Visit note: interior finishing contractor, new housing blocks

They want a wall finishing robot: a self-driving machine that sprays compound and paint on walls and ceilings, so that their crews stop working overhead. They would start on one site; we plan for 30 machines a year.

What it has to do:
- Coat walls from floor to ceiling, and the ceilings, in rooms up to 2.7 m high.
- Carry 10 kg at an ISO 9409-1-50-4-M6 tool flange, so that their other heads fit.
- Hold 70 litres of compound (1,100 N). It is poured in by hand, so the rim may be no higher than 1.2 m.
- Deliver 5 L/min, and spray at up to 227 bar.
- Drive at 0.7 m/s on bare screed, climb site ramps of 1 in 12 fully loaded, and shift along a wall without turning round.

Limits:
- Doorways are 800 mm wide and 2.0 m high, clear.
- No more than 450 kg empty, for the van's tail lift.
- One hour at full load away from a socket, drawing no more than 5 kW. It recharges from ordinary 230 V site sockets.

Conditions: gypsum dust and wet mist all day. Other trades walk through the rooms, so it must stop before anyone gets within its reach. Nothing may fall if the power goes or a stop button is hit.

It travels between sites in a van and must come apart for that with hand tools and no rewiring. Their own workshop does the repairs. It has a lathe, a mill and sheet metal tools, and they want to be able to strip every moving axis themselves.

How it is built, and who makes what, is open.

---

**What the room and the doorway ask**

Loaded, the machine is budgeted at 389 kg + 112 kg = 501 kg, or 4.9 kN. The governing cases are 10 kg at full stretch, a full tank on a ramp, and 227 bar in the pump.

**Getting a gun from skirting to ceiling**

1. *A six-axis arm on a lift.* The wrist has to work from about 0.5 m up to 2.64 m, just under the ceiling. A fixed shoulder at mid-height would need 1.07 m up and down from links of 613 + 572 = 1,185 mm. That leaves √(1.185² − 1.07²) = 0.51 m of horizontal reach. A longer arm adds 10 N m at the shoulder per 100 mm from the payload alone. A 770 mm lift takes the shoulder to 1.71 m, and the same links then reach √(1.185² − 0.93²) = 0.73 m at the ceiling.

2. *A ball screw, 20 x 10, beside two size 25 rails.* Arm, payload and carriage weigh about 52 kg, or 510 N; the drive is rated at 1,350 N and 150 mm/s. A belt lift would hang the arm on its belt. Here the belt only links motor and screw, and a 4 N m brake sits on the screw itself: 4 × 2π / 0.01 = 2.5 kN held. At full stretch the carriage sees about 380 N m. Over block rows 94 mm apart, that is 2.0 kN a block.

3. *Three joint sizes with one layout.* A complete bought arm would be quicker, but the customer wants to strip every axis. So we build the joints round bought 100:1 strain wave reducers, frameless motors and bearings.
   - Shoulder: payload 98 N × 1.353 m = 133 N m. The forearm, 4.0 kg taken at the first wrist, adds 47; the wrists, 4.7 kg at 1.305 m, 60; the upper arm, 13.1 kg at its middle, 39. That makes 279 N m against 281 rated. The link masses are estimates.
   - Elbow: the payload at 0.740 m, with forearm and wrists taken at the same places, gives 127 N m against 140.
   - First wrist: 98 N × 0.168 m = 16 N m against 49.

4. *Aluminium tubes, 110 and 80 mm across, 3 mm thick.* The shoulder moment puts only 11 MPa into the larger one; stiffness and the joint diameters set the size. A dowel at each end keeps the joints parallel while the adhesive sets.

5. *A spring pin in a six-toothed star as joint brake.* The pin catches within 60° of motor turn: 0.6° at the joint, or 14 mm at the flange. The star slips between friction linings, so a stop at speed doesn't shock the reducer.

**Moving along a wall without turning**

6. *Four steered, driven wheels.* Two driven wheels and castors would have to turn a 1,060 x 670 mm base, 1.24 m across its corners, at every stand. Mecanum rollers would clog with gypsum.
   - Drive: 4 × 30 N m / 0.075 m = 1,600 N; the ramp takes 4.9 kN / 12 = 410 N.
   - Steering on a locked wheel with a quarter of the weight: 0.7 × 1,230 N × 0.035 m = 30 N m against 41.
   - The single-sided leg, 100 x 10 mm in S355, bends with 1,230 N × 100 mm / 1,667 mm³ = 74 MPa.
   - On uneven ground two wheels can carry everything. Both figures then double, to 60 N m of a 110 N m peak and 148 MPa.

7. *A low, heavy base.* Screwed aluminium plates and bulkheads carry the load; 1.5 mm steel panels close it. The battery lies in the lower tier, 90 mm left of centre, against the arm's reach to the right. With the arm out to the right and the tyres turned inward, about 220 N m tips the base. The rest of the machine, taken as centred, resists with 355 kg × 9.81 × 0.185 m = 640 N m.

**Compound at 227 bar**

8. *Tank and pump on board.* A pump standing on the floor would trail a hose and a mains lead. The welded aluminium tank slopes to a sump, where a dip tube draws 10 mm above the floor.

9. *A crank-driven piston pump.* The 32 mm bore and 45 mm stroke give 36 cm³ a turn, so 150 rpm makes 5.4 L/min. The rod sees 22.7 MPa × 424 mm² = 9.6 kN. A crosshead takes the 2.0 kN of side thrust, which keeps it off the packings. The piston runs in a replaceable hardened sleeve. If paint gets behind it, the 304 cylinder sees 134 MPa of hoop stress at its lower thread relief. A relief valve opens at 250 bar, below the 275 bar of hose and gun.

**Dust, mist and people**

10. *Filtered air and a sleeve.* Three filter fans blow into the base, and smaller ones let less out, so the gaps breathe outward. Coated fabric covers the arm; felt wipers seal its joints.

11. *Two safety lidars in a 42 mm slit*, at opposite corners. They watch 2.8 m all round, cut back at the walls, while the arm works. Three stop buttons feed the same safety controller, which cuts the drives after a braking ramp.

**Cables and hoses**

- Battery leads are 35 mm² for 95 A, behind a 150 A fuse.
- Mast and spray module plug into eight sealed deck sockets.
- The arm's supply hangs in a conduit loop beside the lift, then runs from joint to joint through hollow shafts.
- Paint and air share a 40 mm corrugated hose on stand-offs outside the arm. It limits the joint angles when spraying.

**How thirty a year are made**

- Plates, panels and brackets: mostly laser cut, bent where the shape asks for it, and drilled in jigs; no press tools.
- Six joint housings and the elbow: sand cast in A356, then turned and milled. That is 210 castings a year, and the shape suits a core.
- Hubs, shafts, rims and round pump parts: turned. Running seats are ground.
- Pump gears: hobbed and case hardened.
- Joint caps, seal rings, recesses and shrouds: printed in PA12.
- Mast column: an extrusion. Both rail seats are milled in one set-up, so they share a plane.
- Bought: reducers, motors, drives, bearings, rails, screw, battery, 5 kW inverter-charger, lidars, gun and filter manifold.

**Order of assembly**

1. Bolt the wheel modules under the lower tier plate; add bulkheads and floor.
2. Fit the upper tier with its controls, then inverter, harness and deck.
3. Slide in the battery from the right; close panels and hatches.
4. Build cage, tank and sprayer on the deck.
5. Build the mast: column, screw, rails, carriage, sides. Hang it from the eye on its head, lower it over four keeper posts, latch it and fit four M10.
6. Bench-build each joint; join them from the foot outward.
7. Fit sleeve, tool and hoses. Test stops and brakes before spraying.

For service, the battery pulls out once the right skirt, one strap and three leads are off. With the drained tank out of the way, the pump sleeve drops out when the intake is unscrewed.

**Check against the brief**

| Target | Verdict |
|---|---|
| Walls to 2.7 m | To be tested: under a 2.7 m ceiling the wrist keeps a gun held level ahead to about 2.5 m; above that it tilts |
| Walls down to the floor | To be tested: a level gun stops at 397 mm; below that it tilts |
| Ceilings at 2.7 m | Met: the tip can rise to 3.2 m within the joint limits that the hose sets |
| 10 kg at the flange | Missed at full stretch: 279 of 281 N m leaves nothing for sleeve, hose or a load that stands out. So the controller limits the reach at full load, by a figure that is set once sensor, sleeve and hose are weighed. The force sensor takes 300 N and 30 N m; one of 100 N and 10 N m would keep the load's centre within about 100 mm |
| ISO flange | Met, on the force sensor |
| 70 L | Missed for driving with a full tank: it holds 70 L only to the brim, so drive with less. A full tank on the ramp needs a clamped lid with a spill-proof vent and a sealed way in for the drain tube, which now ends just above the rim. How the lid seals on a 2 mm rim and clamps in the 22 mm under the pump's beam has to be worked out |
| Rim under 1.2 m | Met: 1,050 mm, but the pump's beam leaves a pouring gap only about 180 mm wide on the right |
| 5 L/min | To be tested: the swept volume gives 5.4 L/min, so thick compound must fill the pump to 5 / 5.4 = 93% |
| 227 bar | To be tested: mean crank torque is 131 N m before friction, against 150 rated. A crank throw of 25 mm instead of 22.5 would ask for 131 / 0.9 = 145 and leave 5 for friction |
| 0.7 m/s | Met: 0.8 m/s |
| 1 in 12, loaded | Met on drive force |
| Shift along a wall | Met: all four wheels steer to 90° |
| Doorway | Met on size with the arm folded ahead: 680 mm over the handles, 1,712 mm high over the lifting eye. Driving through unaided is to be tested in a doorway: 60 mm is left a side, where a field of 70 would see the frame and stop the machine. The door field watches 20, which leaves 60 − 20 = 40 mm for what lidar and steering err. If they err by more, it creeps through on the override key at 0.1 m/s |
| 450 kg empty | Met: budget 389 kg; summing the pieces gives about 404, or 410 with the larger battery below |
| One hour at full load | Missed once the battery has aged: 105 Ah / 95 A = 1.1 h, but only with a new battery run flat; at 80% it is 0.8 × 105 / 95 = 0.88 h. To last then, it must start with 95 / 0.8 = 119 Ah, about 6 kg more; at the same height its 440 mm width grows by 440 × 14 / 105 = 59 mm, and the bay must grow to the right by as much. That puts the poles 142 + 59 = 201 mm right of centre, past the cable well's edge at 160, where fuse, contactor and converter stand: well, controls and cables have to be laid out anew |
| 5 kW draw | Missed at peaks: 51.2 V × 95 A = 4.9 kW, but pump and converter at 60 A take 3.1 kW and the arm up to 2.4 kW for 2 s, 5.5 kW before the lift. The arm's peak must be capped lower while the pump runs |
| 230 V charging | Met: a 250 V, 16 A inlet feeds the inverter-charger, which takes 110 to 230 V |
| Dust and mist | To be tested |
| Stops for people | Missed by calculation: with the drives cut after 0.5 s, ISO 13855 asks for 1.6 × 0.5 + 1.2 − 0.4 × 0.276 = 1.89 m beyond the gun's reach, before the lidars' own delay. The gun reaches about 1.5 m past the front, so the 2.8 m field leaves 1.3 m. It must grow to at least 3.4 m, which takes lidars of more than 3 m range, or reach and delay must shrink. To be tested then: stopping distance |
| Nothing falls | Held from rest by lift and joint brakes: 2.5 kN against 510 N, and at the shoulder 4.5 × 100 = 450 N m against 279. But there the flange drops up to 14 mm before the pin catches, and with the star's slip up to 14 × 450 / (450 − 279) = 37 mm, to which the elbow adds up to 8 × 220 / (220 − 127) = 19 mm. If the contractor counts that as falling, the star needs more teeth; a power cut at full speed is to be tested |
| Comes apart for the van | Nothing is rewired, but hand tools alone don't do it; whether depot and sites have a hoist has to be asked: mast and arm together weigh more than 100 kg, so the arm comes off first, and the mast hangs from an M10 eye for 230 kg on its head while its handles steady it |
| Repair in their workshop | To be tested: the arm's bonded bearing seats need heat to part. Missed for wheel, steering and scanner drives, which are exchanged whole: they must be of a make that the workshop can open and get bearings, seals and gears for, unless the contractor accepts the exchange |
| 30 a year | Met by process; the column needs its own die for some 30 m a year |

Trade-offs, the first two open until the contractor answers:
- The wheels have no suspension, so one can lift on uneven screed, and the legs clear the floor by only 25 mm. Do sills or floors ask for more? That would take larger, sprung wheels, as the wheel motors' flanges hang as low as the legs.
- For a wall on the left, the base must turn round. Do all rooms leave it well over 1.24 m? Pump and arm stand out past the base's ends.
- The pump cradle stays bolted. Its strut, lever and catch have no working linkage, and the drained tank slides out to the left instead.

Not accepted: mast handles that run forward to the foot. At the bottom of the lift the gussets would pass 25 mm from them, and only the lidar field would guard that gap. So each handle ends on the mast's side, 71 mm or more behind the gussets' path.

The model below doesn't have the tank's lid, the larger battery, or wheel, steering and scanner drives that the workshop can open. All three hold up its release, and so do the lidar field, the cap on the arm's peak power, and the reach limit at full load, which has no figure yet.

design.py (build123d, millimetres) builds the pieces and their assembly, and ends with product, the parts list, where each made piece names the folder of its shop programs. Its other words: bodies: what moves as one, the first standing still; joins: how the copies of a body hold; joints: a tree, each at 0 in the pose drawn; stops: copies that meet at the end of a range; loops: pins that close a linkage; couples: gears, screws, belts and cables; rolls: how it runs on the floor; cables: drawn only; order: each copy with the way it comes from, and how far; show: about six seconds of the product at work; along: threaded on before the wire is fixed; bends: pressed aside as the other moves; carries: the load of its use; yearly: how many are made in a year; spec: the ratings, loads, sizes and flows of such a product; drives: what moves each axis; tools: tool points with their payload; harnesses: wires and cables with their ends, holds and runs, cut to length. Part 1 of 8:

FILE: design.py
"""Wall finishing robot: swerve base, lift mast, sleeved six-axis arm and airless spray module."""
import functools
import math
from bisect import bisect
from collections import defaultdict
from contextlib import contextmanager
from itertools import accumulate
from types import SimpleNamespace as Sizes

from build123d import *


UP, DOWN, FRONT, REAR, LEFT, RIGHT = (Vector(v) for v in ((0, 0, 1), (0, 0, -1), (1, 0, 0), (-1, 0, 0), (0, 1, 0), (0, -1, 0)))
HOME, HALF_TURN = Location(), Rot(0, 0, 180)
BOTH = (-1, 1)
CUT = Mode.SUBTRACT

# Screws: ISO 4762, 7380 and 10642, with ISO 273 clearance holes. Stainless ones are A2-70, black cap screws 12.9; all go in with medium thread locker
CAP, BUTTON, SUNK = "ISO4762", "ISO7380", "ISO10642"
PITCH = {3: 0.5, 4: 0.7, 5: 0.8, 6: 1, 8: 1.25, 10: 1.5}
CLEARANCE = {3: 3.4, 4: 4.5, 5: 5.5, 6: 6.6, 8: 9, 10: 11}
CAP_HEAD = {3: 5.5, 4: 7, 5: 8.5, 6: 10, 8: 13, 10: 16}
BUTTON_HEAD = {3: 5.7, 4: 7.6, 5: 9.5, 6: 10.5, 8: 14, 10: 17.5}
CAP_KEY = {3: 2.5, 4: 3, 5: 4, 6: 5, 8: 6, 10: 8}
SMALL_KEY = {3: 2, 4: 2.5, 5: 3, 6: 4, 8: 5, 10: 6}
SUNK_HEAD = 2.24
LEAD_IN = 0.5
EDGE_BREAK = 0.3  # on the cut edges of sheet and plate, which are drawn square
SLIP, BOND, TIGHT, SHRUNK = 0.06, 0.08, 0.02, 0.06  # on a diameter: play of a pilot, gap of a bonded seat, light press, press that carries load
BEARING_BOND = BOND / 2  # retaining compound round a ring that must run true

ALU, ALU_SHEET, ALU_CAST, ALU_PROFILE = "aluminium 6061-T6", "aluminium 5052-H32", "aluminium A356", "aluminium 6063-T6"
SHEET, STEEL, ALLOY, STAINLESS, NYLON = "steel DC01", "mild steel S235", "alloy steel 42CrMo4", "stainless steel 304", "PA12"
STRONG_STEEL, GEAR_STEEL, BLACKENED = "structural steel S355", "case-hardening steel 16MnCr5", "blackened steel"
WHITE, BLACK, PALE, ORANGE, BLUE, GREY = "#dcdcde paint", "#1b1b1d paint", "#c9c9d3 paint", "#e2600f paint", "#12479e paint", "#55524e paint"
DARK, YELLOW, RED = "black plastic", "#d9cb55 plastic", "#c8202c plastic"

# Base
HALF_LENGTH, HALF_WIDTH, CORNER_R = 530, 335, 25
SKIRT_Z, SLIT_Z, DECK_Z = 90, (255, 297), 610
LOWER_TIER, UPPER_TIER = (SKIRT_Z, SLIT_Z[0]), (SLIT_Z[1], DECK_Z)
SKIN, SEAM = 1.5, 0.8
BACKING, BACKING_LAP, BACKING_LEDGE, CLINCH_HOLE = 2, 10, 16, 5.4
FLOOR_Z, LOWER_PLATE_Z, UPPER_PLATE_Z, DECK_PLATE_Z = (104, 114), (243, SLIT_Z[0]), (SLIT_Z[1], 307), (600, DECK_Z)
FLOOR_ROW, LOWER_ROW, UPPER_ROW, DECK_ROW = (sum(z) / 2 for z in (FLOOR_Z, LOWER_PLATE_Z, UPPER_PLATE_Z, DECK_PLATE_Z))
INNER_X, INNER_Y = HALF_LENGTH - SKIN, HALF_WIDTH - SKIN
BULKHEAD_X, BULKHEAD = 288, 10
SIDE_SEAM_X, END_SEAM_Y = 281, 165
POST, POST_Y = 20, 175
TONGUE_Y = 100  # the floor runs out between the wheels
BAND_X, BAND_Y, SPACER = 460, 265, 30
SHELF_Z, SHELF_Y = (420, 430), 125
DOOR_X, DOOR_Z = (-250, -108), (133, 541)
WIDE_HATCH_X, WIDE_HATCH_Z = (-78, 438), (424, 550)
MIDDLE_HATCH_X, MIDDLE_HATCH_TOP = (-76, 293), 390
LOW_HATCH_X, LOW_HATCH_BOTTOM = (-76, 268), 128
END_HATCH_Y, END_HATCH_Z = 137, (337, 575)
LIDAR_HATCH_X, LIDAR_HATCH_Y, LIDAR_HATCH_TOP = -407, -213, 414
CAMERA_SLOT, CAMERA_SLOT_Z = (218, 50), 186
DISH, DISH_X, DISH_Z = (166, 90, 20), 388, 174
LAMP, LAMP_INSET, LAMP_Z = (48, 166), 53, 503
FAN, FAN_HOLES, FAN_PITCH = 60, 50, 66
FAN_RECESS, STOP_RECESS, RECESS_WALL = (143, 62, 24), (65, 62, 30), 3
INSERT = (5.6, 6)  # hole for a threaded insert
STOP_HOLE = 22.3  # IEC 60947-5-1
FAN_RECESS_AT = (-385, -INNER_Y, 565)
STOP_RECESS_AT = (-INNER_X, -242, 565)
LIDAR_AT = (-484, -289, UPPER_PLATE_Z[1])

# Supply and controls, as length, width, height and sockets
BATTERY, BATTERY_Y, BATTERY_RUNNER, BATTERY_PLAY = (524, 440, 122), 90, (15, 3), 1  # it lies to the left, against the arm's reach to the right
BATTERY_GUIDE, STRAP, STRAP_PAD, WELL = (20, 30), 4, (5, 4), (460, 320)  # the pad free and squeezed
FILTER_FAN, FILTER_LOUVRE, FILTER_FAN_XS = (92, 36), (110, 100, 5), (0, 112, 224)  # cut-out and depth
INLET_AT, EARTH_AT, SOCKET_MOUTH = Pos(-30, 230, DECK_Z), (252, -50, SHELF_Z[1]), 8
INVERTER, WHEEL_DRIVE, COMPUTER, SWITCH = (420, 230, 110, 5), (100, 44, 90, 5), (180, 100, 70, 6), (140, 44, 90, 7)
CONVERTER, FUSE, ISOLATOR, CONTACTOR, DISTRIBUTOR = (110, 60, 45, 2), (80, 36, 30, 2), (100, 66, 60, 4), (84, 56, 60, 3), (216, 50, 60, 9)
SAFETY_CONTROLLER, PUMP_CONTACTOR, PUMP_BREAKER, RETURN_TERMINAL = (150, 44, 70, 6), (110, 45, 80, 3), (60, 45, 60, 2), (40, 18.5)
CABLE_TRAY_X, CABLE_TRAY_Y, CABLE_TRAY_Z, TIE_PITCH = 296, (144, 228), (480, 482), (30, 12)

# Wheel modules
WHEEL_X, WHEEL_Y, WHEEL_D, WHEEL_WIDTH, RIM_D = 420, 220, 150, 70, 126
MODULE_PLATE_Z = (235, LOWER_PLATE_Z[0])
SLEW = Sizes(bore=55, split=85, outside=120, z=(220, MODULE_PLATE_Z[0]), inner_circle=65, outer_circle=105)  # RU85 crossed rollers
STEER_MODULE, RING_TEETH, PINION_TEETH, STEER_TEETH_Z = 2, 64, 18, (200, 216)
STEER_CENTRES = STEER_MODULE * (RING_TEETH + PINION_TEETH) / 2
LEG, LEG_Y, LEG_WIDTH, LEG_BEND, CROWN_Z = 10, -60, 100, 20, 195
HUB_DRIVE_D, HUB_FACE = 70, 55
STEER_RANGE, STEERED = (-135, 135), -15
STEER_POSE = {"rear right": STEERED + 180, "rear left": STEERED, "front right": STEERED, "front left": STEERED}

# Mast and lift
MAST_Y, MAST_SIDE, MAST_FRONT, MAST_BACK, MAST_TOP = 96, 10, 265, 10, 1667
MAST_OUT = MAST_Y + MAST_SIDE
MAST_RAKE, MAST_TOP_X = 11, 145  # the back leans forward by this angle
FOOT_X, FOOT_Y, FOOT_Z = (5, 490), 135, (DECK_Z, 622)
GUIDE_X, GUIDE = (85, 490), (12, 20)
DRIVE_PLATE_X, DRIVE_PLATE_Z, HEAD_Z = (20, 262), (652, 664), (1655, MAST_TOP)
COLUMN_X, CHANNEL_Y, CHANNEL_X = (147, 237), 38, 172
RAIL_Y, RAIL_WIDTH, RAIL_Z, RAIL_PITCH, BLOCK_ZS = 58, 23, (694, 1654), 60, (810, 904)  # size 25 profile rail
BLOCK_LENGTH = 89  # HGH25CA with double seals, the grease nipples facing away from each other
BALL_SCREW_X, SCREW_LEAD, NUT_Z, NUT_FLANGE, NUT_NECK = 210, 10, (831, 871), 10, (10, 14)
PULLEY_D, BELT_CENTRES, PULLEY_Z = 37.4, 125, (626, 648)  # T5, 24 teeth, belt 370
BELT_TAKE_UP, MOTOR_WASHER, BELT_GUARD = 3, 3, 3  # the motor shifts in its holes to tension the belt
CARRIAGE_X, CARRIAGE_Y, CARRIAGE_Z = (277, 292), 90, (745, 935)
ARM_X, SEAT_Z, SEAT_HOLE, GUSSET, GUSSET_TIP = 490, (800, 820), 60, 10, 533
SUPPORT, SCREW_BRAKE, BUFFER, RAIL_SHOULDER, LIFT_GLAND_YS, LIFT_GLAND_Z = 15, (71, 21), 54, 3, (-24, 0), 810
FIXED_SPIGOT, FIXED_COLLAR, FLOATING_SPIGOT, LOCK_NUT, LOCK_THREAD, PULLEY_SEAT = 17, 2, 11, 8, (15, 1), 12  # FK15 and FF15, with the screw end that they ask for
RISER_Z = (DRIVE_PLATE_Z[1], 676)
BRAKE_Z, LOCK_NUT_TOP = (RISER_Z[1] + SUPPORT, RISER_Z[1] + SUPPORT + SCREW_BRAKE[1]), RISER_Z[1] - FIXED_SPIGOT - FIXED_COLLAR
LIFT_RANGE = (BRAKE_Z[1] + BUFFER - NUT_Z[0], HEAD_Z[0] - SUPPORT - BUFFER - NUT_Z[1] - NUT_FLANGE)
BOX_X, BOX_Z = -50, (1072, 1540)
BUTTON_BOX_X, BUTTON_BOX_Y, BUTTON_BOX_Z, BUTTON_WALL = (57, 123), -180, (781, 948), 4
SCANNER_AT, SCANNER_D, SCANNER_CAN, CAN_BORE = (127, -202, 1416), 115, 134, 109
PUCK_D, PUCK_Z, CRADLE_D = 103, 197, 120
RECEIVER_AT, RECEIVER_D, RECEIVER_LENGTH = (136, -160, 1075), 100, 262
MAST_CAMERA_AT = (292, -146, 1302)
CAMERA_SPACER = 20  # leaves a finger 26 between the bracket and the passing gusset
MAST_FAN_AT = (126, -MAST_OUT, 1036)
HANDLE_D, HANDLE_BEND = 22, 33
LIFT_DRIVE, ARM_CONTROLLER, COMPRESSOR = (130, 120, 50, 6), (160, 240, 100, 8), (110, 70, 95, 2)
SENSOR_WAY, SPLASH_X, SPLASH_Z = (100, 144, 1345, 1396), (-50, 34), (785, 968)

# Arm: lengths, offsets from the base axis, and pose
SHOULDER_Z, UPPER_ARM, FOREARM, UPPER_ARM_Y, FOREARM_Y, WRIST_Y, WRIST_STEP, FLANGE_STEP = 181, 613, 572, 176, 39, 174, 120, 117
HEADING, UPPER_ARM_RISE, FOREARM_RISE, WRIST_RISE, TOOL_SWING, TOOL_ROLL = -46, 59.5, -86.5, -155, -7, -49
ARM_FOOT_D, ARM_FOOT_CIRCLE, ARM_FOOT_HEIGHT = 190, 170, 99
UPPER_TUBE_D, FOREARM_TUBE_D, TUBE_WALL, TUBE_COLLAR, TUBE_PLUG = 110, 80, 3, 6, 30
TUBE_PIN_Z = TUBE_COLLAR + TUBE_PLUG / 2

# Driver boards, with the plugs for tube, neck, motor, brake and the fused way to the wrists
# A motor's plug has another pin count than the bus. The large one's middle cavity is plugged and that post drawn, so it goes onto no other header
LARGE_DRIVER = Sizes(name="Large driver board", d=100, contacts=2, motor_pins={"U": (1, 2), "V": (3, 5), "W": (6, 7)},
                     plugs={"J1": (-24, 0), "J2": (23, 21), "J3": (-9, -22.5), "J4": (-21, 33), "J5": (-4, 22.5)})
SMALL_DRIVER = Sizes(name="Joint driver board", d=81, contacts=1, motor_pins={"U": (1,), "V": (2,), "W": (3,)},
                     plugs={"J1": (-24, 0), "J2": (14.5, 21), "J3": (-3, -22), "J4": (-17, 30)})

# Joints, along z from the output face: barrel, neck and its port; then reducer, motor and bearing wall
LARGE = Sizes(name="Large", d=150, length=148, neck_z=82, neck=94, neck_d=124, port=110, spigot=14, port_m=5, screws=8, window=60, window_depth=33,
              size=32, reducer_d=142, reducer=44, reducer_circle=132, reducer_screw=(5, 55), output_d=112, hub_circle=78, hub_screw=(6, 16), wave_d=80,
              lead_x=42, stator_d=115, rotor_d=72, stator_z=(58, 100), wall=118, grams=(1300, 1450, 350, 1250, 450), watts=730, amps=14.6, rated=281, peak=330, speed=120,
              torque_constant=0.24, spring=(0.8, 450), driver=LARGE_DRIVER)
MEDIUM = Sizes(name="Medium", d=118, length=121, neck_z=66, neck=77, neck_d=102, port=90, spigot=14, port_m=5, screws=6, window=48, window_depth=31,
               size=25, reducer_d=110, reducer=34, reducer_circle=102, reducer_screw=(4, 45), output_d=88, hub_circle=60, hub_screw=(5, 16), wave_d=62,
               lead_x=32, stator_d=85, rotor_d=52, stator_z=(47, 74), wall=92, grams=(600, 680, 180, 560, 190), watts=550, amps=10.9, rated=140, peak=150, speed=180,
               torque_constant=0.16, spring=(0.4, 220), driver=LARGE_DRIVER)
SMALL = Sizes(name="Small", d=98, length=99, neck_z=56, neck=64, neck_d=78, port=68, spigot=12, port_m=4, screws=6, window=40, window_depth=26,
              size=20, reducer_d=90, reducer=26, reducer_circle=82, reducer_screw=(3, 35), output_d=70, hub_circle=46, hub_screw=(4, 12), wave_d=50,
              lead_x=27, stator_d=69, rotor_d=42, stator_z=(37, 52), wall=70, grams=(290, 320, 90, 240, 80), watts=270, amps=3.8, rated=49, peak=55, speed=180,
              torque_constant=0.16, spring=(0.3, 90), driver=SMALL_DRIVER)
ELBOW = Sizes(name="Elbow", d=102, length=115, neck_z=71, neck=66, neck_d=78, port=68, spigot=12, port_m=4, screws=6, window=40, window_depth=30, wall=80)
UPPER_TUBE, FOREARM_TUBE = (UPPER_TUBE_D, UPPER_ARM - LARGE.neck - MEDIUM.neck), (FOREARM_TUBE_D, FOREARM - ELBOW.neck - SMALL.neck)
RATIO, HUB_FLANGE, HOUSING_FRONT, BARREL_WALL, BEARING_WALL = 100, 7, 8, 7, 10
SHAFT_D, SHAFT_BORE, CABLE_TUBE_D, CABLE_TUBE_BORE, TUBE_BUSH = 25, 17, 16, 13, (18, 8)
OUTPUT_Z, TUBE_LIP, JOINT_DOWEL, WIPER, WIPER_Z = 4, 1, (4, 8), 3, (0.5, 2.5)
SHAFT_SEAT, ROTOR_SEAT = SHAFT_D + 0.01, 37 + BEARING_BOND  # for a sealed 6805: ground k5, and bonded
SHAFT_SHOULDER, SHAFT_COLLAR, ROTOR_BEARING, SHAFT_START, WAVE_WIDTH = 28, 32, 7, HUB_FLANGE + 0.5, 11
LEAD_Y = -4  # of the motor's leads
PILLAR, CAP_ROOM, CAP_WALL = 16, 50, 2.5  # above the bearing wall
BOARD, DRIVER_HOLE, DRIVER_FLAT, DRIVER_CIRCLE, BRAKE_WAY = 1.6, 18, 25, 70, (39.5, 145)
# Brake clutch and encoders, above the bearing wall
CLUTCH_D, CLUTCH_FLATS, FLATS_Z, CLUTCH_THREAD = 32, 22.5, 0.2, (22, 1)
CLUTCH_SHIM, CLUTCH_DISC, LINING, STAR, CLUTCH_SPRING = 0.5, 0.8, 0.5, 2, 2
STAR_Z = (CLUTCH_SHIM + CLUTCH_DISC + LINING, CLUTCH_SHIM + CLUTCH_DISC + LINING + STAR)
CLUTCH_NUT_Z = (STAR_Z[1] + LINING + CLUTCH_DISC + CLUTCH_SPRING, 13.2)
STAR_TEETH, STAR_BORE, STAR_ROOT, STAR_FLANK = 6, SHAFT_D + 0.3, 33, ((15, 7), (20, 10))  # a flank's ends, as radius and angle from the tooth's middle
CODE_RING, HEAD_R, HEAD_REACH, SHAFT_END, TUBE_END = (34, 20, 1.5), 13.5, 1.3, 13, 25  # a head is 0.9 high and reads across 0.4

# Tool
SENSOR_D, CHANGER_D, CHANGER_LENGTH, CHANGER_PLUG = 86, 63, 58, 32
VALVE_WAY = (-14, 39)  # for its cable
HOOD, HOOD_OFFSET, GUN_PLATE = (106, 88, 160), (20, 13), 8

# Sleeve rows: x along it, y0 to y1 across, height of each half, fullness, depth of the folds
CLOTH, CLOTH_CUTS, CLOTH_STRETCH = 0.8, 100, 10
UPPER_BANDS, FOREARM_BANDS = (274, 488), (224, 420)
UPPER_WAIST, FOREARM_WAIST = ((y - r, y + r, r, r, 2, 0) for y, r in ((UPPER_ARM_Y, UPPER_TUBE_D / 2 + 0.1), (FOREARM_Y, FOREARM_TUBE_D / 2 + 0.1)))
SHOULDER_HOOD = [(1, -75.1, 75.1, 75.1, 75.1, 2, 0), (9, -75.1, 75.1, 75.1, 75.1, 2, 0), (16, -78, 82, 80, 78, 2, 0), (23, -83, 97, 89, 82, 2.1, 1),
                 (36, -88, 125, 100, 88, 2.3, 4), (82, -85, 140, 86, 88, 2.5, 4), (130, -87, 130, 88, 86, 2.4, 4),
                 (168, -82, 104, 82, 83, 2.2, 3), (186, -58, 92, 58, 60, 2.1, 2), (196, -8, 40, 8, 8, 2, 0)]
UPPER_SLEEVE = [(-93, 116, 236, 6, 6, 3, 0), (-72, 76, 270, 50, 50, 4, 1), (-40, 56, 278, 84, 82, 4.5, 2), (0, 54, 280, 94, 88, 4.5, 2), (42, 56, 278, 100, 84, 4.5, 3),
                (78, 76, 268, 100, 92, 3.4, 4), (122, 108, 250, 68, 102, 2.2, 4), (155, 110, 242, 63, 68, 2, 4), (210, 108, 246, 66, 73, 2, 5), (255, *UPPER_WAIST),
                (293, *UPPER_WAIST), (315, 110, 243, 71, 70, 2, 4), (365, 108, 247, 64, 84, 2, 5), (440, 107, 244, 69, 74, 2, 5), (472, *UPPER_WAIST),
                (504, *UPPER_WAIST), (540, 104, 254, 78, 66, 3.2, 3), (580, 74, 266, 79, 68, 4, 2), (620, 72, 268, 71, 70, 4.5, 2), (655, 76, 264, 57, 57, 4, 2),
                (675, 88, 256, 30, 30, 3.5, 1), (683, 120, 230, 5, 5, 3, 0)]
FOREARM_SLEEVE = [(-68, 0, 70, 5, 5, 3, 0), (-56, -26, 112, 36, 34, 3.5, 1), (-28, -36, 138, 62, 58, 4, 2), (5, -38, 140, 71, 64, 4, 3), (50, -32, 130, 70, 66, 3.4, 4),
                  (98, -18, 88, 65, 60, 2.2, 5), (150, -12, 88, 55, 49, 2, 4), (207, *FOREARM_WAIST), (241, *FOREARM_WAIST), (285, -12, 88, 52, 49, 2, 4),
                  (345, -12, 88, 50, 51, 2, 4), (403, *FOREARM_WAIST), (437, *FOREARM_WAIST), (462, -16, 88, 56, 59, 2, 5), (488, -12, 88, 51, 52, 2, 4),
                  (520, -34, 116, 63, 60, 3.2, 3), (565, -41, 128, 61, 63, 4, 2), (602, -38, 124, 52, 54, 4, 2), (623, -28, 112, 27, 28, 3.5, 1), (631, 2, 76, 5, 5, 3, 0)]
SMALL_HEM = [(1, -49.1, 49.1, 49.1, 49.1, 2, 0), (7, -49.1, 49.1, 49.1, 49.1, 2, 0), (12, -51, 56, 51, 51, 2, 0)]
WRIST_HOOD = [*SMALL_HEM, (18, -54, 70, 54, 54, 2.1, 1), (32, -58, 98, 59, 59, 2.4, 3), (56, -57, 112, 58, 60, 2.6, 3), (90, -59, 102, 60, 58, 2.4, 3),
              (119, -54, 72, 54, 54, 2.2, 1), (131, -38, 50, 38, 38, 2, 1), (137, -6, 14, 6, 6, 2, 0)]
# The cuff goes round the same cap as on the other wrists
TOOL_HOOD = [*SMALL_HEM, (18, -53, 70, 54, 54, 2.1, 1), (30, -55, 90, 57, 57, 2.4, 2), (56, -55, 98, 57, 57, 2.6, 3), (88, -53, 86, 55, 55, 2.4, 2),
             (112, -51, 66, 52, 52, 2.1, 0), (122, -45, 54, 46, 46, 2, 0), (126, -28, 34, 28, 28, 2, 0), (128, -5, 9, 5, 5, 2, 0)]
HOSE_D, HOSE_STAND_OFF = 40, 100

# Spray module
CAGE_X, CAGE_Y, CAGE_RAIL_Z, CAGE_RAIL, CAGE_END = (-525, -80), 268, (DECK_Z, 673), 10, 12
CAGE_POST_Y, BEAM_Z, BEAM_BOLT_XS = (-110, -70), (1072, 1112), (-466, -364, -289, -189)
TRAY_Z, RAIL_LIP = (663, CAGE_RAIL_Z[1]), 3
SKID_XS, SKID = (-497, -107), (18, 4)
TANK_X, TANK_Y, TANK_TOP, TANK_FLOOR, TANK_WALL = (-506, -97), 290, 1050, 746, 2  # 70 litres
TANK_FLAT, TANK_CURVE = 20, 950  # the floor runs level, then rises on this radius
SUMP_R, SUMP_Z = 62, 680
FERRULE_D, FERRULE_BORE, FERRULE_NECK, FERRULE_Z, BEAD = 50.5, 35, 42, (764, 765.5), (43.5, 2.5)  # ISO 2852 clamp joint, 1 1/2 inch
DIP_Z, DRAIN_AT, DRAIN_BOSS = SUMP_Z + 12, (-570, SUMP_R, SUMP_Z + 13), (32, 16)
STAND_Y, STAND_Z, STAND, TANK_FOOT_XS = 250, 714, 15, (-425, -170)
HANDLE_PAD = (84, 24, 12)  # inside the tank, so that no screw reaches the paint
PUMP_X, PUMP_D, PUMP_BORE, PUMP_Z, PISTON_ROD_D = -596, 54, 32, (850, 1100), 22
PACKING_D, PACKING_SEAT = 34, PUMP_Z[1] - 8  # throat packing
LINER_D, LINER_TOP, LINER_SEAL = 36, 988, 1.5
INTAKE_D, LUG_D = 70, 82
THREAD_RELIEF = {1: 0.8, 1.5: 1.15}  # depth to DIN 76, by pitch
INTAKE_Z, YOKE_X, YOKE_Y, YOKE_Z = 788, (-628, -564), 42, (1126, 1256)
CROSSHEAD_D, GUIDE_BUSH_D, GUIDE_BUSH_Z, YOKE_PILOT = 40, 50, (1170, 1230), 42  # takes the connecting rod's side thrust
ROD_THICKNESS, CRANK_PIN_D, CRANK_PIN_FILLET, JOURNAL_FILLET, WRIST_PIN_D, FORK_DEPTH, VALVE_THREAD = 15, 25.01, 1, 2, 16, 33, (16, 1.5)
INTAKE_BORE, INTAKE_ROOM, CARBIDE, BALL_STOP, INTAKE_GROOVE = 16, 28, 6, (36, 3), (41.2, 1.5)
CASE_X, CASE_Y, CASE_Z, CASE_WALL, CASE_COVER = (YOKE_X[1], -496), 100, (1200, 1390), 34, 12
CRADLE_Z, CRADLE_X = (1190, CASE_Z[0]), (-560, -225)
CRANK_Z, THROW, CONROD = 1315, 22.5, 110  # 36 cm3 a turn, 5.4 L/min at 150 rpm; 227 bar loads the rod with 9.6 kN
FIRST_STAGE, SECOND_STAGE = (1.25, 17, 71), (2, 17, 58)  # module, pinion, wheel
LAYSHAFT, PUMP_MOTOR = (45, 1255), (1, 1288)  # y and z, 75 from the crank and 55 apart
SHROUD_WALL, PUMP_GLAND, SENSOR_GLAND, CONTROL_GLAND = 2.5, (0, 1246), (22, 1250), (-22, 1250)
# Shroud rows: x, half width, bottom, top, radius of the crown's corners
SHROUD = [(-484, 101, 1201, 1392, 48), (-420, 101, 1204, 1391, 54), (-340, 99, 1210, 1382, 58), (-260, 96, 1216, 1366, 58), (-215, 93, 1219, 1352, 54), (-196, 80, 1228, 1332, 44)]
NOSE_COVER = [(-564, 100, 1258, 1391, 46), (-590, 86, 1258, 1392, 44), (-612, 62, 1258, 1390, 40), (-624, 54, 1258, 1380, 36)]
PENDANT_AT, PENDANT = (-195, 142, 1325), (300, 230, 50)

# Stop relay board, tie bars, hose swivel and the lift's cable loop
STOP_BOARD, STOP_BOARD_AT = (130, 120), Pos(186, 259, UPPER_PLATE_Z[1])
STOP_BOARD_PLUGS = {"J1": (44, 49), "J2": (8, -49), "J3": (-28, -12), "J4": (28, -12), "J5": (-30, 49), "J6": (-52, 16), "J7": (-52, 38),
                    "J8": (28, -49), "J9": (-25, -30), "J10": (-28, -49), "J11": (-5, 49)}
TIE_BAR, TIE_BAR_ZS, TIE_LANE, TIE_SADDLE = (3, 26), (690, 775, 860), 17, 4.5
SWIVEL_AT, SWIVEL_HEIGHT = (160, MAST_OUT, 1450), 66
LOOP_X, LOOP_R, LOOP_ZS, LOOP_CLAMP = 308, 65, (1175, 833), 32


# ---------------------------------------------------------------- features that the pieces share

PIECES, MAKERS, FEATURES = {}, {}, []


def piece(name, **entry):
    """Lists a piece, and keeps its holes, threads and turned outline with its solid."""
    def listed(make):
        @functools.cache
        @functools.wraps(make)
        def build():
            FEATURES.clear()
            part = make()
            build.features = list(FEATURES)
            return part
        build.name = name
        PIECES[name], MAKERS[name] = entry, build
        return build
    return listed


def made(name, material, finish, **more):
    return piece(name, folder=name.lower().replace(" ", "_"), material=material, finish=finish, **more)


def bought(name, sold_as, finish, grams, **more):
    return piece(name, bought=sold_as, finish=finish, grams=grams, **more)


class Screws:
    """A pattern of like screws: the point under each head, and the way that the heads face."""

    def __init__(self, kind, m, length, out, points, finish="stainless steel", pitch=None):
        self.kind, self.m, self.length, self.finish, self.pitch = kind, m, length, finish, pitch or PITCH[m]
        self.seats = [(Vector(p), Vector(o)) for p, o in zip(points, out if isinstance(out, list) else [out] * len(points))]

    def at(self, *places):
        return Screws(self.kind, self.m, self.length, [way(w, o) for w in places for _, o in self.seats], [spot(w, p) for w in places for p, _ in self.seats], self.finish, self.pitch)


def spot(place, point):
    return (place * Pos(point)).position


def way(place, direction):
    return spot(place, direction) - place.position


def facing(origin, z, x=None):
    return Location(Plane(origin, z_dir=z) if x is None else Plane(origin, x, z))


def level(z):
    return Plane.XY.offset(z)


def across(x):
    return Plane.YZ.offset(x)


def along(y):
    """The x-z plane at y; it faces -y."""
    return Plane.XZ.offset(-y)


def polar(r, angle, *z):
    return (r * math.cos(math.radians(angle)), r * math.sin(math.radians(angle)), *z)


def circle_of(n, diameter, z, first=0):
    return [polar(diameter / 2, first + 360 * k / n, z) for k in range(n)]


def grid(xs, ys, zs):
    return [(x, y, z) for x in xs for y in ys for z in zs]


def pair(size, middle=0):
    return middle - size, middle + size


def rect(a0, a1, b0, b1, r=0):
    return [(a0, b0, r), (a1, b0, r), (a1, b1, r), (a0, b1, r)]


def outline(plane, corners):
    """A closed sketch; a corner's third number is its radius."""
    with BuildSketch(plane) as sketch:
        with BuildLine():
            Polyline([c[:2] for c in corners], close=True)
        make_face()
        for a, b, r in (c for c in corners if len(c) > 2 and c[2]):
            fillet(sketch.vertices().sort_by_distance((a, b, 0))[0], r)
    return sketch.sketch


def plate(plane, corners, thickness, mode=Mode.ADD):
    extrude(outline(plane, corners), thickness, dir=plane.z_dir, mode=mode)


def block(xs, ys, zs, r=0, mode=Mode.ADD):
    plate(level(zs[0]), rect(*xs, *ys, r), zs[1] - zs[0], mode)


def rod(start, direction, d, length, mode=Mode.ADD):
    with Locations(facing(start, direction)):
        Cylinder(d / 2, length, align=(Align.CENTER, Align.CENTER, Align.MIN), mode=mode)


def turned(steps, lead=LEAD_IN):
    """Revolves (diameter, z) corners about z; square outside corners get a lead-in chamfer."""
    points = [Vector(c[0] / 2, c[1]) for c in steps]
    sense = sum(a.cross(b).Z for a, b in zip(points, points[1:] + points[:1]))
    corners = []
    for step, a, b, c in zip(steps, points[-1:] + points, points, points[1:] + points[:1]):
        u, v = (b - a).normalized(), (c - b).normalized()
        if lead and b.X and len(step) == 2 and u.cross(v).Z * math.copysign(1, sense) > 0.99 and min((b - a).length, (c - b).length) > 2.5 * lead:
            corners += [tuple(b - u * lead)[:2], tuple(b + v * lead)[:2]]
        else:
            corners.append((b.X, b.Y, *step[2:]))
    section = outline(Plane.XZ, corners)
    FEATURES.append(dict(kind="turned", section=section))
    revolve(section, Axis.Z)


def ring(outside, bore, z0, z1, lead=LEAD_IN):
    turned([(bore, z0), (outside, z0), (outside, z1), (bore, z1)], lead)


def bent(points, radius, d, wall=0):
    """Rod or tube along a polyline with bends of one radius."""
    with BuildLine() as path:
        FilletPolyline(*points, radius=radius)
    with BuildSketch(Plane(points[0], z_dir=Vector(points[1]) - Vector(points[0]))) as section:
        Circle(d / 2)
        if wall:
            Circle(d / 2 - wall, mode=CUT)
    FEATURES.append(dict(kind="bent", points=points, radius=radius, d=d, wall=wall))
    sweep(section.sketch, path.wire())


def drilled(points, out, d, depth, kind="drill"):
    """Holes from points inward; kind is drill, ream, bore or face."""
    FEATURES.extend(dict(kind=kind, at=Vector(p), out=out, d=d, depth=depth) for p in points)
    add([Solid.make_cylinder(d / 2, depth, Plane(p, z_dir=-out)) for p in points], mode=CUT)


def meeting(body, screws, depth):
    box = body.part.bounding_box(optimal=False)
    inside = lambda p: all(lo - 0.01 < v < hi + 0.01 for lo, v, hi in zip(box.min, p, box.max))
    return [(p, o) for p, o in screws.seats if any(inside(p - o * (k + 0.5)) for k in range(int(depth)))]


def clearance_holes(body, *patterns):
    for s in patterns:
        d, sink, tools = CLEARANCE[s.m], SUNK_HEAD * s.m * (s.kind == SUNK), []
        for p, out in meeting(body, s, s.length):
            FEATURES.append(dict(kind="clear", at=p, out=out, d=d, depth=s.length, sink=sink))
            tool = Solid.make_cylinder(d / 2, s.length, Plane(p, z_dir=-out))
            tools.append(tool + Solid.make_cone(sink / 2, 0, sink / 2, Plane(p, z_dir=-out)) if sink else tool)
        if tools:
            add(tools, mode=CUT)


def tapped_holes(body, *patterns, through=0):
    """Threads run two pitches past the tip, and the tap drill three more; through carries them on out of the far face."""
    for s in patterns:
        pitch, tools = s.pitch, []
        depth, core = s.length + 2 * pitch + through, round(s.m - pitch + 0.01, 1)
        for p, out in meeting(body, s, s.length):
            FEATURES.append(dict(kind="tap", at=p, out=out, d=s.m, depth=depth, core=core, pitch=pitch))
            tools.append(Solid.make_cylinder(s.m / 2, depth, Plane(p, z_dir=-out)) + Solid.make_cylinder(core / 2, depth + 3 * pitch, Plane(p, z_dir=-out)))
        if tools:
            add(tools, mode=CUT)


def thread(male, d, pitch, start, end):
    FEATURES.append(dict(kind="thread", thread={"male": male, "d": d, "pitch": pitch, "from": list(start), "to": list(end)}))


def hole_spans(part, holes):
    """Each hole that has a wall in this piece, with the depths at which the wall begins and ends."""
    walls = [(f.axis_of_rotation, f.radius, f) for f in part.faces().filter_by(GeomType.CYLINDER)]
    for h in holes:
        own = [f for axis, r, f in walls if r and abs(2 * r - h["d"]) < 0.001 and axis.direction.cross(h["out"]).length < 0.001 and (axis.position - h["at"]).cross(h["out"]).length < 0.01]
        depths = [(h["at"] - e @ t).dot(h["out"]) for f in own for e in f.edges() for t in (0, 0.25, 0.5, 0.75)]
        if depths := [v for v in depths if -0.01 < v < h["depth"] + 0.01]:
            yield h, min(depths), max(depths)


def threads_of(make):
    holes = hole_spans(make(), [f for f in make.features if f["kind"] == "tap"])
    return [f["thread"] for f in make.features if f["kind"] == "thread"] + [
        {"male": False, "d": h["d"], "pitch": h["pitch"], "from": h["at"] - h["out"] * a, "to": h["at"] - h["out"] * b} for h, a, b in holes]


def spur_teeth(module, teeth, z0, z1):
    """Involute teeth of 20 degrees, one of them on +x."""
    backlash, r = 0.08 * module, module * teeth / 2
    base, root, tip = r * math.cos(math.radians(20)), r - 1.25 * module, r + module
    involute = lambda radius: math.tan(math.acos(base / radius)) - math.acos(base / radius)
    half = lambda radius: math.degrees((math.pi * module / 2 - backlash) / (2 * r) + involute(r) - involute(max(radius, base)))
    flank = (max(base, root), (max(base, root) * 3 + tip * 2) / 5, tip)
    with BuildSketch(level(z0)) as sketch:
        edges = []
        for middle in (360 * k / teeth for k in range(teeth)):
            for side in BOTH:
                edges.append(Edge.make_three_point_arc(*(polar(v, middle + side * half(v)) for v in flank)))
                if root < base:
                    edges.append(Edge.make_line(*(polar(v, middle + side * half(v)) for v in (root, base))))
            edges.append(Edge.make_three_point_arc(*(polar(tip, middle + k * half(tip)) for k in (-1, 0, 1))))
            edges.append(Edge.make_three_point_arc(*(polar(root, middle + a) for a in (half(root), 180 / teeth, 360 / teeth - half(root)))))
        make_face(edges)
    FEATURES.append(dict(kind="teeth", module=module, teeth=teeth, z0=z0, z1=z1, backlash=backlash))
    add(Solid.make_cylinder(tip + 1, z1 - z0, level(z0)) - Solid.extrude(sketch.sketch.face(), UP * (z1 - z0)), mode=CUT)


def keyway(width, reach, z0, z1):
    """DIN 6885 keyway on +x."""
    FEATURES.append(dict(kind="keyway", w=width, to=reach, z0=z0, z1=z1))
    block((0, reach), pair(width / 2), (z0, z1), mode=CUT)


@functools.cache
def make_screw(kind, m, length):
    tip = [(0, -length), (m - PITCH[m], -length), (m, PITCH[m] / 2 - length)]
    head, key = {CAP: ([(m, 0), (CAP_HEAD[m], 0), (CAP_HEAD[m], m)], CAP_KEY[m]),
                 BUTTON: ([(m, 0), (BUTTON_HEAD[m], 0), (BUTTON_HEAD[m], 0.1 * m), (1.45 * m, 0.38 * m), (0.8 * m, 0.55 * m)], SMALL_KEY[m]),
                 SUNK: ([(m, (1 - SUNK_HEAD) * m / 2), (SUNK_HEAD * m, 0)], SMALL_KEY[m])}[kind]
    with BuildPart() as screw:
        turned(tip + head + [(0, head[-1][1])], lead=0)
        with BuildSketch(level(head[-1][1])):
            RegularPolygon(key / 2, 6, major_radius=False)
        extrude(amount=-0.4 * m, mode=CUT)
    return screw.part


def plain_ring(outside, bore, z0, z1, lead=0):
    with BuildPart() as part:
        ring(outside, bore, z0, z1, lead)
    return part.part


def panel_socket(m):
    """A round socket that screws into a wall and seals on its O-ring."""
    with BuildPart() as socket:
        turned([(0, -10), (m, -10), (m, 0), (m + 5, 0), (m + 5, 5), (m - 4, 5), (m - 4, SOCKET_MOUTH), (0, SOCKET_MOUTH)])
        thread(True, m, 1.5, (0, 0, 0), (0, 0, -10))
    return socket.part


def unit_screws(size):
    """The four M4 in the flanges of a boxed unit."""
    return Screws(CAP, 4, 10, UP, grid(pair(size[0] / 2 + 8), pair(size[1] / 2 - 8), [3]))


def socket_at(size, k):
    return Vector(((k + 0.5) / size[3] - 0.5) * size[0], 0, size[2] + 6)


def boxed_unit(size, fins=0):
    """A bought unit of (length, width, height, sockets) on two flanges, its sockets in a row on top."""
    length, width, height, sockets = size
    with BuildPart() as unit:
        block(pair(length / 2 + 15), pair(width / 2), (0, 3), r=3)
        block(pair(length / 2), pair(width / 2), (3, height), r=3)
        if fins:
            with Locations(grid([(k / (fins + 1) - 0.5) * length for k in range(1, fins + 1)], pair(width / 2), [height / 2 + 6])):
                Box(length / fins / 2, 8, height, mode=CUT)
        with Locations([socket_at(size, k) - UP * 3 for k in range(sockets)]):
            Box(min(length / sockets - 2, 24), 20, 6)
        clearance_holes(unit, unit_screws(size))
    return unit.part


# ---------------------------------------------------------------- base


def on_side(length, points):
    return Screws(BUTTON, 4, length, RIGHT, [(x, -HALF_WIDTH, z) for x, z in points], WHITE)


def on_end(length, points):
    return Screws(BUTTON, 4, length, REAR, [(-HALF_LENGTH, y, z) for y, z in points], WHITE)


def rows(places, heights):
    return [(a, z) for a in places for z in heights]


def all_round(*patterns):
    """The base is the same after half a turn."""
    return [s.at(HOME, HALF_TURN) for s in patterns]


SIDE_SCREWS = on_side(10, rows((-470, -200, -5, 194, 394), [DECK_ROW]) + rows((-420, -380, -240, -120, -54, 106, 270, 394, 480), [UPPER_ROW])
                      + rows((-400, -265, -220, -135, -54, 106, 250, 320, 400), [LOWER_ROW]) + rows((-190, -80, 90, 196), [FLOOR_ROW])
                      + rows([-BULKHEAD_X], (150, 205, 405, 503, 565)) + rows([BULKHEAD_X], (150, 205)))
END_SCREWS = on_end(10, rows((-110, 0, 110, 220), [DECK_ROW]) + rows((-229, -140, 0, 140, 260), [UPPER_ROW]) + rows((-270, -190, -130, 0, 130, 190, 270), [LOWER_ROW])
                    + rows(pair(70), [FLOOR_ROW]) + rows(pair(POST_Y), (363, 425, 520)))
SIDE_HATCH_SCREWS = on_side(6, rows((DOOR_X[0] + 8, DOOR_X[1] - 8), (142, 335, 434, 532)) + rows((-69, 42, 178, 315, 429), (WIDE_HATCH_Z[0] + 8, WIDE_HATCH_Z[1] - 8))
                            + rows((-67, 10, 103, 200, 284), [MIDDLE_HATCH_TOP - 8]) + rows((-67, 96, 259), [LOW_HATCH_BOTTOM + 8]) + [(LIDAR_HATCH_X - 8, 394)])
END_HATCH_SCREWS = on_end(6, rows((-128, 0, 128), (END_HATCH_Z[0] + 8, END_HATCH_Z[1] - 8)) + [(LIDAR_HATCH_Y - 8, 394)])
PANEL_SCREWS, HATCH_SCREWS = all_round(SIDE_SCREWS, END_SCREWS), (SIDE_HATCH_SCREWS, END_HATCH_SCREWS)

BULKHEAD_YS = (-290, -90, 90, 290)
POST_X = INNER_X - POST / 2
FLOOR_SCREWS = Screws(SUNK, 5, 20, DOWN, grid(pair(BULKHEAD_X), BULKHEAD_YS, FLOOR_Z[:1]))
LOWER_PLATE_SCREWS = Screws(SUNK, 5, 25, UP, grid(pair(BULKHEAD_X), BULKHEAD_YS, LOWER_PLATE_Z[1:]))
UPPER_PLATE_SCREWS = Screws(SUNK, 5, 20, DOWN, grid(pair(BULKHEAD_X), BULKHEAD_YS, UPPER_PLATE_Z[:1]) + grid(pair(POST_X), pair(POST_Y), UPPER_PLATE_Z[:1]))
DECK_SCREWS = Screws(SUNK, 5, 20, UP, grid(pair(BULKHEAD_X), BULKHEAD_YS, [DECK_Z]) + grid(pair(POST_X), pair(POST_Y), [DECK_Z]))
SPACERS = [turn * place for turn in (HOME, HALF_TURN) for place in
           [Pos(x, SKIN + SPACER / 2 - BAND_Y, SLIT_Z[0]) for x in pair(258)] + [Pos(SKIN + SPACER / 2 - BAND_X, y, SLIT_Z[0]) * Rot(0, 0, -90) for y in pair(82)]]
TIER_BOLT = Screws(CAP, 8, 65, UP, [(0, 0, UPPER_PLATE_Z[1] - SLIT_Z[0])])
BAND_SCREW = Screws(BUTTON, 4, 6, RIGHT, [(0, -SPACER / 2 - SKIN, (SLIT_Z[1] - SLIT_Z[0]) / 2)], BLACKENED)
SHELF_SCREWS = Screws(CAP, 5, 20, REAR, grid([-BULKHEAD_X - BULKHEAD / 2], (-80, 0, 80), [sum(SHELF_Z) / 2]))
CABLE_TRAY_SCREWS = Screws(BUTTON, 4, 10, UP, grid(pair(BULKHEAD_X), (CABLE_TRAY_Y[0] + 6, CABLE_TRAY_Y[1] - 6), CABLE_TRAY_Z[1:]))
BATTERY_AT, BAY_X = Pos(0, BATTERY_Y, FLOOR_Z[1]), BULKHEAD_X - BULKHEAD / 2
BATTERY_SIDES = [BATTERY_AT * Pos(0, 0, BATTERY_RUNNER[1] + BATTERY_PLAY + BATTERY_GUIDE[1] / 2) * turn for turn in (HOME, HALF_TURN)]
BATTERY_GUIDES, STRAP_Y = [BATTERY_SIDES[0] * Rot(0, turn, 0) for turn in (0, 180)], BATTERY[1] / 2 + STRAP_PAD[1]
BATTERY_GUIDE_SCREWS = Screws(CAP, 6, 20, REAR, grid([-BAY_X - BULKHEAD], (-110, 0, 110), [BATTERY_SIDES[0].position.Z]))
INLET_SCREWS = Screws(BUTTON, 3, 8, UP, [(9.5, -12, 3), (-9.5, 12, 3)], BLACKENED)  # D-size flange
KEY_SWITCH = Screws(CAP, 16, 10, UP, [(30, 230, DECK_Z)], pitch=1.5)  # switches the battery on and off
RESET_BUTTON, OVERRIDE_SWITCH = (KEY_SWITCH.at(Pos(x, 0, 0)) for x in (60, 120))
# Mast and spray module part from the base at sealed sockets in the deck: plug, thread and place
DECK_SOCKETS = {"Arm supply": ("M23", 20, (-30, -80)), "Lift supply": ("M23", 20, (-30, -40)), "Mast stop": ("M12 4", 16, (-30, -4)), "Lift CAN": ("M12 5", 16, (-30, 42)),
                "Arm link": ("M12 8", 16, (-30, 76)), "Pump supply": ("M17", 18, (-55, -125)), "Pump CAN": ("M12 5", 16, (-55, -162)), "Pendant link": ("M12 8", 16, (-55, 150))}
DECK_SOCKET_SEATS = {name: Screws(CAP, m, 10, UP, [(*at, DECK_Z)], pitch=1.5) for name, (_, m, at) in DECK_SOCKETS.items()}
EARTH_STUD = Screws(CAP, 5, 8, UP, [EARTH_AT])
STRAP_SCREWS = Screws(CAP, 6, 16, RIGHT, grid(pair(BAY_X - BATTERY_GUIDE[0] / 2), [-STRAP_Y - STRAP], [0]), BLACKENED)

DISHES = [facing((x, -HALF_WIDTH, DISH_Z), RIGHT, FRONT) for x in pair(DISH_X)]
DISH_SCREWS = Screws(BUTTON, 4, 6, UP, grid(pair(DISH[0] / 2 + 3), pair(DISH[1] / 2 + 5), [0]), WHITE)
DISH_FLOOR_SCREWS = Screws(BUTTON, 6, 12, UP, grid([DISH[0] / 2 - 13], pair(20), [2 - DISH[2]]))
LAMPS = [facing((HALF_LENGTH - LAMP_INSET, -HALF_WIDTH, LAMP_Z), RIGHT, FRONT), facing((HALF_LENGTH, LAMP_INSET - HALF_WIDTH, LAMP_Z), FRONT, LEFT)]
LAMP_SCREWS = Screws(BUTTON, 4, 6, UP, [(-17, LAMP[1] / 2 + 2, 0), (17, -LAMP[1] / 2 - 2, 0)], WHITE)
FAN_BAY, STOP_BAY = facing(FAN_RECESS_AT, RIGHT, FRONT), facing(STOP_RECESS_AT, REAR, RIGHT)
FAN_BAY_SCREWS, STOP_BAY_SCREWS = (Screws(BUTTON, 4, 10, UP, grid(pair(s[0] / 2 + 8), pair(s[1] / 2 - 3), [SKIN]), WHITE) for s in (FAN_RECESS, STOP_RECESS))
BAY_FANS = [Pos(x, 0, -FAN_RECESS[2]) for x in pair(FAN_PITCH / 2)]
FAN_SCREWS = Screws(BUTTON, 4, 16, UP, [(v, v, 10) for v in pair(FAN_HOLES / 2)], BLACKENED)
FILTER_FANS = [facing((x, -HALF_WIDTH, sum(WIDE_HATCH_Z) / 2), RIGHT, FRONT) for x in FILTER_FAN_XS]
FILTER_FAN_SCREWS = Screws(BUTTON, 4, 6, DOWN, grid(pair(FILTER_FAN[0] / 2 + 4.5), pair(30), [-SKIN]), BLACKENED)
LIDAR_SCREWS = Screws(CAP, 4, 10, UP, [(40, 0, 3), (0, 40, 3)])
END_CAMERA = facing((-INNER_X + 34, 0, CAMERA_SLOT_Z), REAR, RIGHT)
CAMERA_PORT, CAMERA_WAY_X = Vector(23, 0, 0), 444
CAMERA_SCREWS = Screws(CAP, 4, 8, DOWN, grid(pair(47.5), [0], [-3]))
CAMERA_FOOT_SCREWS = Screws(CAP, 5, 12, UP, grid([-INNER_X + 60], pair(30), [FLOOR_Z[1] + 3]))

CONTROL_Z = UPPER_PLATE_Z[1]
WHEELS = {"rear right": (-1, -1), "rear left": (-1, 1), "front right": (1, -1), "front left": (1, 1)}
MODULES = {name: Pos(i * WHEEL_X, j * WHEEL_Y, 0) * Rot(0, 0, 90 - 90 * j) for name, (i, j) in WHEELS.items()}
WHEEL_DRIVES = {name: Pos(i * 366, j * 40, CONTROL_Z) * Rot(0, 0, 90 - 90 * i) for name, (i, j) in WHEELS.items()}
CONTROLS = {"Main fuse": (FUSE, Pos(-205, -205, CONTROL_Z)), "Isolator": (ISOLATOR, Pos(-175, -280, CONTROL_Z)), "Contactor": (CONTACTOR, Pos(-50, -280, CONTROL_Z)),
            "Distribution block": (DISTRIBUTOR, Pos(136, -280, CONTROL_Z)), "DC converter": (CONVERTER, Pos(208, -208, CONTROL_Z)),
            "Computer": (COMPUTER, Pos(0, 275, CONTROL_Z)), "Ethernet switch": (SWITCH, Pos(-194, 279, CONTROL_Z)),
            "Safety controller": (SAFETY_CONTROLLER, Pos(0, 195, CONTROL_Z))}
INVERTER_AT, SECOND_CONTACTOR_AT = Pos(0, 0, SHELF_Z[1]), Pos(9, -200, CONTROL_Z)
PUMP_CONTACTOR_AT, PUMP_BREAKER_AT = (Pos(-256, y, SHELF_Z[1]) * Rot(0, 0, 90) for y in (-50, 72))

MODULE_SCREWS = Screws(SUNK, 8, 20, UP, grid(pair(70), (-105, -20, 65), LOWER_PLATE_Z[1:]))
SLEW_SCREWS = Screws(CAP, 5, 16, DOWN, circle_of(8, SLEW.outer_circle, SLEW.z[0] + 5.5, 22.5))
CROWN_SCREWS = Screws(CAP, 5, 45, DOWN, circle_of(8, SLEW.inner_circle, CROWN_Z - LEG, 22.5))
STEER_MOTOR = Pos(0, -STEER_CENTRES, 0)
STEER_MOTOR_SCREWS = Screws(CAP, 5, 16, DOWN, circle_of(4, 52, MODULE_PLATE_Z[0], 45))
AXLE = facing((0, 0, WHEEL_D / 2), LEFT, FRONT)
HUB_DRIVE_SCREWS = Screws(CAP, 5, 20, DOWN, circle_of(6, 85, LEG_Y - LEG))
WHEEL_SCREWS = Screws(SUNK, 6, 20, UP, circle_of(5, 44, HUB_FACE + 11))


def tier_plate(zs):
    block(pair(INNER_X), pair(INNER_Y), zs, CORNER_R - SKIN)

def tier_openings(zs):
    """The well for the battery's cables and air, and a way for each steering motor, wheel cable and camera cable."""
    block(pair(WELL[0] / 2), pair(WELL[1] / 2), zs, 8, CUT)
    for module in MODULES.values():
        x, y, _ = (module * STEER_MOTOR).position
        block(pair(33, x), pair(33, y), zs, 6, CUT)
        rod(module.position + UP * zs[0], UP, 40, zs[1] - zs[0], CUT)
    for side in BOTH:
        rod((side * CAMERA_WAY_X, side * CAMERA_PORT.X, zs[0]), UP, 22, zs[1] - zs[0], CUT)


@made("Floor plate", ALU, "aluminium")
def make_floor_plate():
    with BuildPart() as floor:
        block(pair(BULKHEAD_X + BULKHEAD), pair(INNER_Y), FLOOR_Z)
        block(pair(INNER_X), pair(TONGUE_Y), FLOOR_Z)
        for x, y, _ in grid(pair(140), pair(110, BATTERY_Y), [0]):  # the battery covers them
            block(pair(105, x), pair(50, y), FLOOR_Z, 20, CUT)
        clearance_holes(floor, FLOOR_SCREWS)
        tapped_holes(floor, *PANEL_SCREWS, *all_round(CAMERA_FOOT_SCREWS))
    return floor.part


@made("Lower tier plate", ALU, BLACK)
def make_lower_tier_plate():
    with BuildPart() as tier:
        tier_plate(LOWER_PLATE_Z)
        tier_openings(LOWER_PLATE_Z)
        clearance_holes(tier, LOWER_PLATE_SCREWS, MODULE_SCREWS.at(*MODULES.values()))
        tapped_holes(tier, *PANEL_SCREWS, TIER_BOLT.at(*SPACERS))
    return tier.part


@made("Upper tier plate", ALU, BLACK)
def make_upper_tier_plate():
    with BuildPart() as tier:
        tier_plate(UPPER_PLATE_Z)
        tier_openings(UPPER_PLATE_Z)
        for turn in (HOME, HALF_TURN):
            rod(spot(turn, LIDAR_AT), DOWN, 54, 10, CUT)
        drilled([(p.X, p.Y, CONTROL_Z) for p, _ in MODULE_SCREWS.at(*MODULES.values()).seats], UP, 10, 10)  # for the key to the wheel modules' screws
        clearance_holes(tier, UPPER_PLATE_SCREWS, TIER_BOLT.at(*SPACERS))
        tapped_holes(tier, *PANEL_SCREWS)
        tapped_holes(tier, *all_round(LIDAR_SCREWS.at(Pos(LIDAR_AT))), unit_screws(WHEEL_DRIVE).at(*WHEEL_DRIVES.values()),
                     *(unit_screws(size).at(place) for size, place in CONTROLS.values()), unit_screws(CONTACTOR).at(SECOND_CONTACTOR_AT), STOP_BOARD_STUDS.at(STOP_BOARD_AT), through=5)
    return tier.part


@made("Deck", ALU, WHITE)
def make_deck():
    with BuildPart() as deck:
        tier_plate(DECK_PLATE_Z)
        rod(INLET_AT.position, DOWN, 24, DECK_Z - DECK_PLATE_Z[0], CUT)
        clearance_holes(deck, DECK_SCREWS)
        tapped_holes(deck, *PANEL_SCREWS)
        tapped_holes(deck, *MAST_BOLTS, GUIDE_SCREWS.at(*GUIDES), CAGE_BOLTS, INLET_SCREWS.at(INLET_AT), KEY_SWITCH, RESET_BUTTON, OVERRIDE_SWITCH,
                     KEEPER_STUD.at(*CLAMPS), *DECK_SOCKET_SEATS.values(), through=5)
    return deck.part


@made("Lower bulkhead", ALU, "aluminium")
def make_lower_bulkhead():
    with BuildPart() as bulkhead:
        block(pair(BULKHEAD / 2, -BULKHEAD_X), pair(INNER_Y), (FLOOR_Z[1], LOWER_PLATE_Z[0]))
        clearance_holes(bulkhead, BATTERY_GUIDE_SCREWS)
        tapped_holes(bulkhead, FLOOR_SCREWS, LOWER_PLATE_SCREWS, *PANEL_SCREWS)
    return bulkhead.part


@made("Upper bulkhead", ALU, "aluminium")
def make_upper_bulkhead():
    face = across(-BULKHEAD_X - BULKHEAD / 2)
    with BuildPart() as bulkhead:
        plate(face, rect(-INNER_Y, INNER_Y - 6, UPPER_PLATE_Z[1], DECK_PLATE_Z[0]), BULKHEAD)
        for window in [rect(*ys, *zs, 12) for ys in ((-300, -125), (125, 300)) for zs in ((340, 460), (CABLE_TRAY_Z[0], 575))] + [rect(-95, 95, 450, 575, 12)]:  # ways for air and cables
            plate(face, window, BULKHEAD, CUT)
        clearance_holes(bulkhead, SHELF_SCREWS)
        tapped_holes(bulkhead, UPPER_PLATE_SCREWS, DECK_SCREWS, SIDE_SCREWS, *all_round(CABLE_TRAY_SCREWS))
    return bulkhead.part


@made("End post", ALU, "aluminium")
def make_end_post():
    with BuildPart() as post:
        block(pair(POST / 2, -POST_X), pair(POST / 2, -POST_Y), (UPPER_PLATE_Z[1], DECK_PLATE_Z[0]))
        tapped_holes(post, UPPER_PLATE_SCREWS, DECK_SCREWS, END_SCREWS)
    return post.part


@made("Tier spacer", ALU, "aluminium")
def make_tier_spacer():
    with BuildPart() as spacer:
        block(pair(SPACER / 2), pair(SPACER / 2), (0, SLIT_Z[1] - SLIT_Z[0]))
        clearance_holes(spacer, TIER_BOLT)
        tapped_holes(spacer, BAND_SCREW)
    return spacer.part


@made("Slit band", SHEET, BLACK)
def make_slit_band():
    x, y = BAND_X, BAND_Y
    with BuildPart() as band:
        plate(level(SLIT_Z[0]), [(x - 2, -y), (x - 2, SKIN - y), (SKIN - x, SKIN - y, 2), (SKIN - x, y - 2), (-x, y - 2), (-x, -y, 2 + SKIN)], SLIT_Z[1] - SLIT_Z[0] - 0.5)
        clearance_holes(band, BAND_SCREW.at(*SPACERS))
    return band.part


@made("Inverter shelf", ALU, "aluminium")
def make_inverter_shelf():
    with BuildPart() as shelf:
        block(pair(BULKHEAD_X - BULKHEAD / 2), pair(SHELF_Y), SHELF_Z)
        block(pair(190), pair(85), SHELF_Z, 20, CUT)
        tapped_holes(shelf, *all_round(SHELF_SCREWS))
        tapped_holes(shelf, unit_screws(INVERTER).at(INVERTER_AT), unit_screws(PUMP_CONTACTOR).at(PUMP_CONTACTOR_AT), unit_screws(PUMP_BREAKER).at(PUMP_BREAKER_AT), EARTH_STUD, through=4)
    return shelf.part


@made("Cable tray", ALU_SHEET, "aluminium")
def make_cable_tray():
    with BuildPart() as tray:
        block(pair(CABLE_TRAY_X), CABLE_TRAY_Y, CABLE_TRAY_Z, 3)
        with BuildSketch(level(CABLE_TRAY_Z[0])):
            with Locations((0, sum(CABLE_TRAY_Y) / 2)), GridLocations(*TIE_PITCH, 19, 6):
                SlotOverall(16, 5)
        extrude(amount=2, mode=CUT)
        clearance_holes(tray, CABLE_TRAY_SCREWS)
    return tray.part


# The battery is a drawer. With the right skirt, the right strap and its three leads off, it pulls out by its handles
@made("Battery guide", ALU, "aluminium")
def make_battery_guide():
    """Guides the battery's side, and holds its runner down."""
    with BuildPart() as guide:
        block((-BAY_X, BATTERY_GUIDE[0] - BAY_X), pair(STRAP_Y), pair(BATTERY_GUIDE[1] / 2))
        tapped_holes(guide, BATTERY_GUIDE_SCREWS.at(BATTERY_GUIDES[0].inverse()), *all_round(STRAP_SCREWS))
    return guide.part


@made("Battery strap", STEEL, "zinc steel")
def make_battery_strap():
    with BuildPart() as strap:
        plate(along(-STRAP_Y), rect(*pair(BAY_X - BATTERY_PLAY), *pair(BATTERY_GUIDE[1] / 2), 3), STRAP)
        clearance_holes(strap, STRAP_SCREWS)
    return strap.part


@bought("Strap pad", "self-adhesive EPDM pad 30 x 60 x 5", "black rubber", 10, material="EPDM")
def make_strap_pad():
    with BuildPart() as pad:
        block(pair(30), (-STRAP_Y, STRAP_PAD[0] - STRAP_Y), pair(15))
    return pad.part


@bought("Charging inlet", "locking mains inlet 250 V 16 A, IP65, D-size, with sealing cap and flying lead", DARK, 45)
def make_charging_inlet():
    with BuildPart() as inlet:
        block(pair(13), pair(15.5), (0, 3), 3)
        turned([(0, -30), (23.6, -30), (23.6, 10, 2), (0, 10)])
        clearance_holes(inlet, INLET_SCREWS)
    return inlet.part
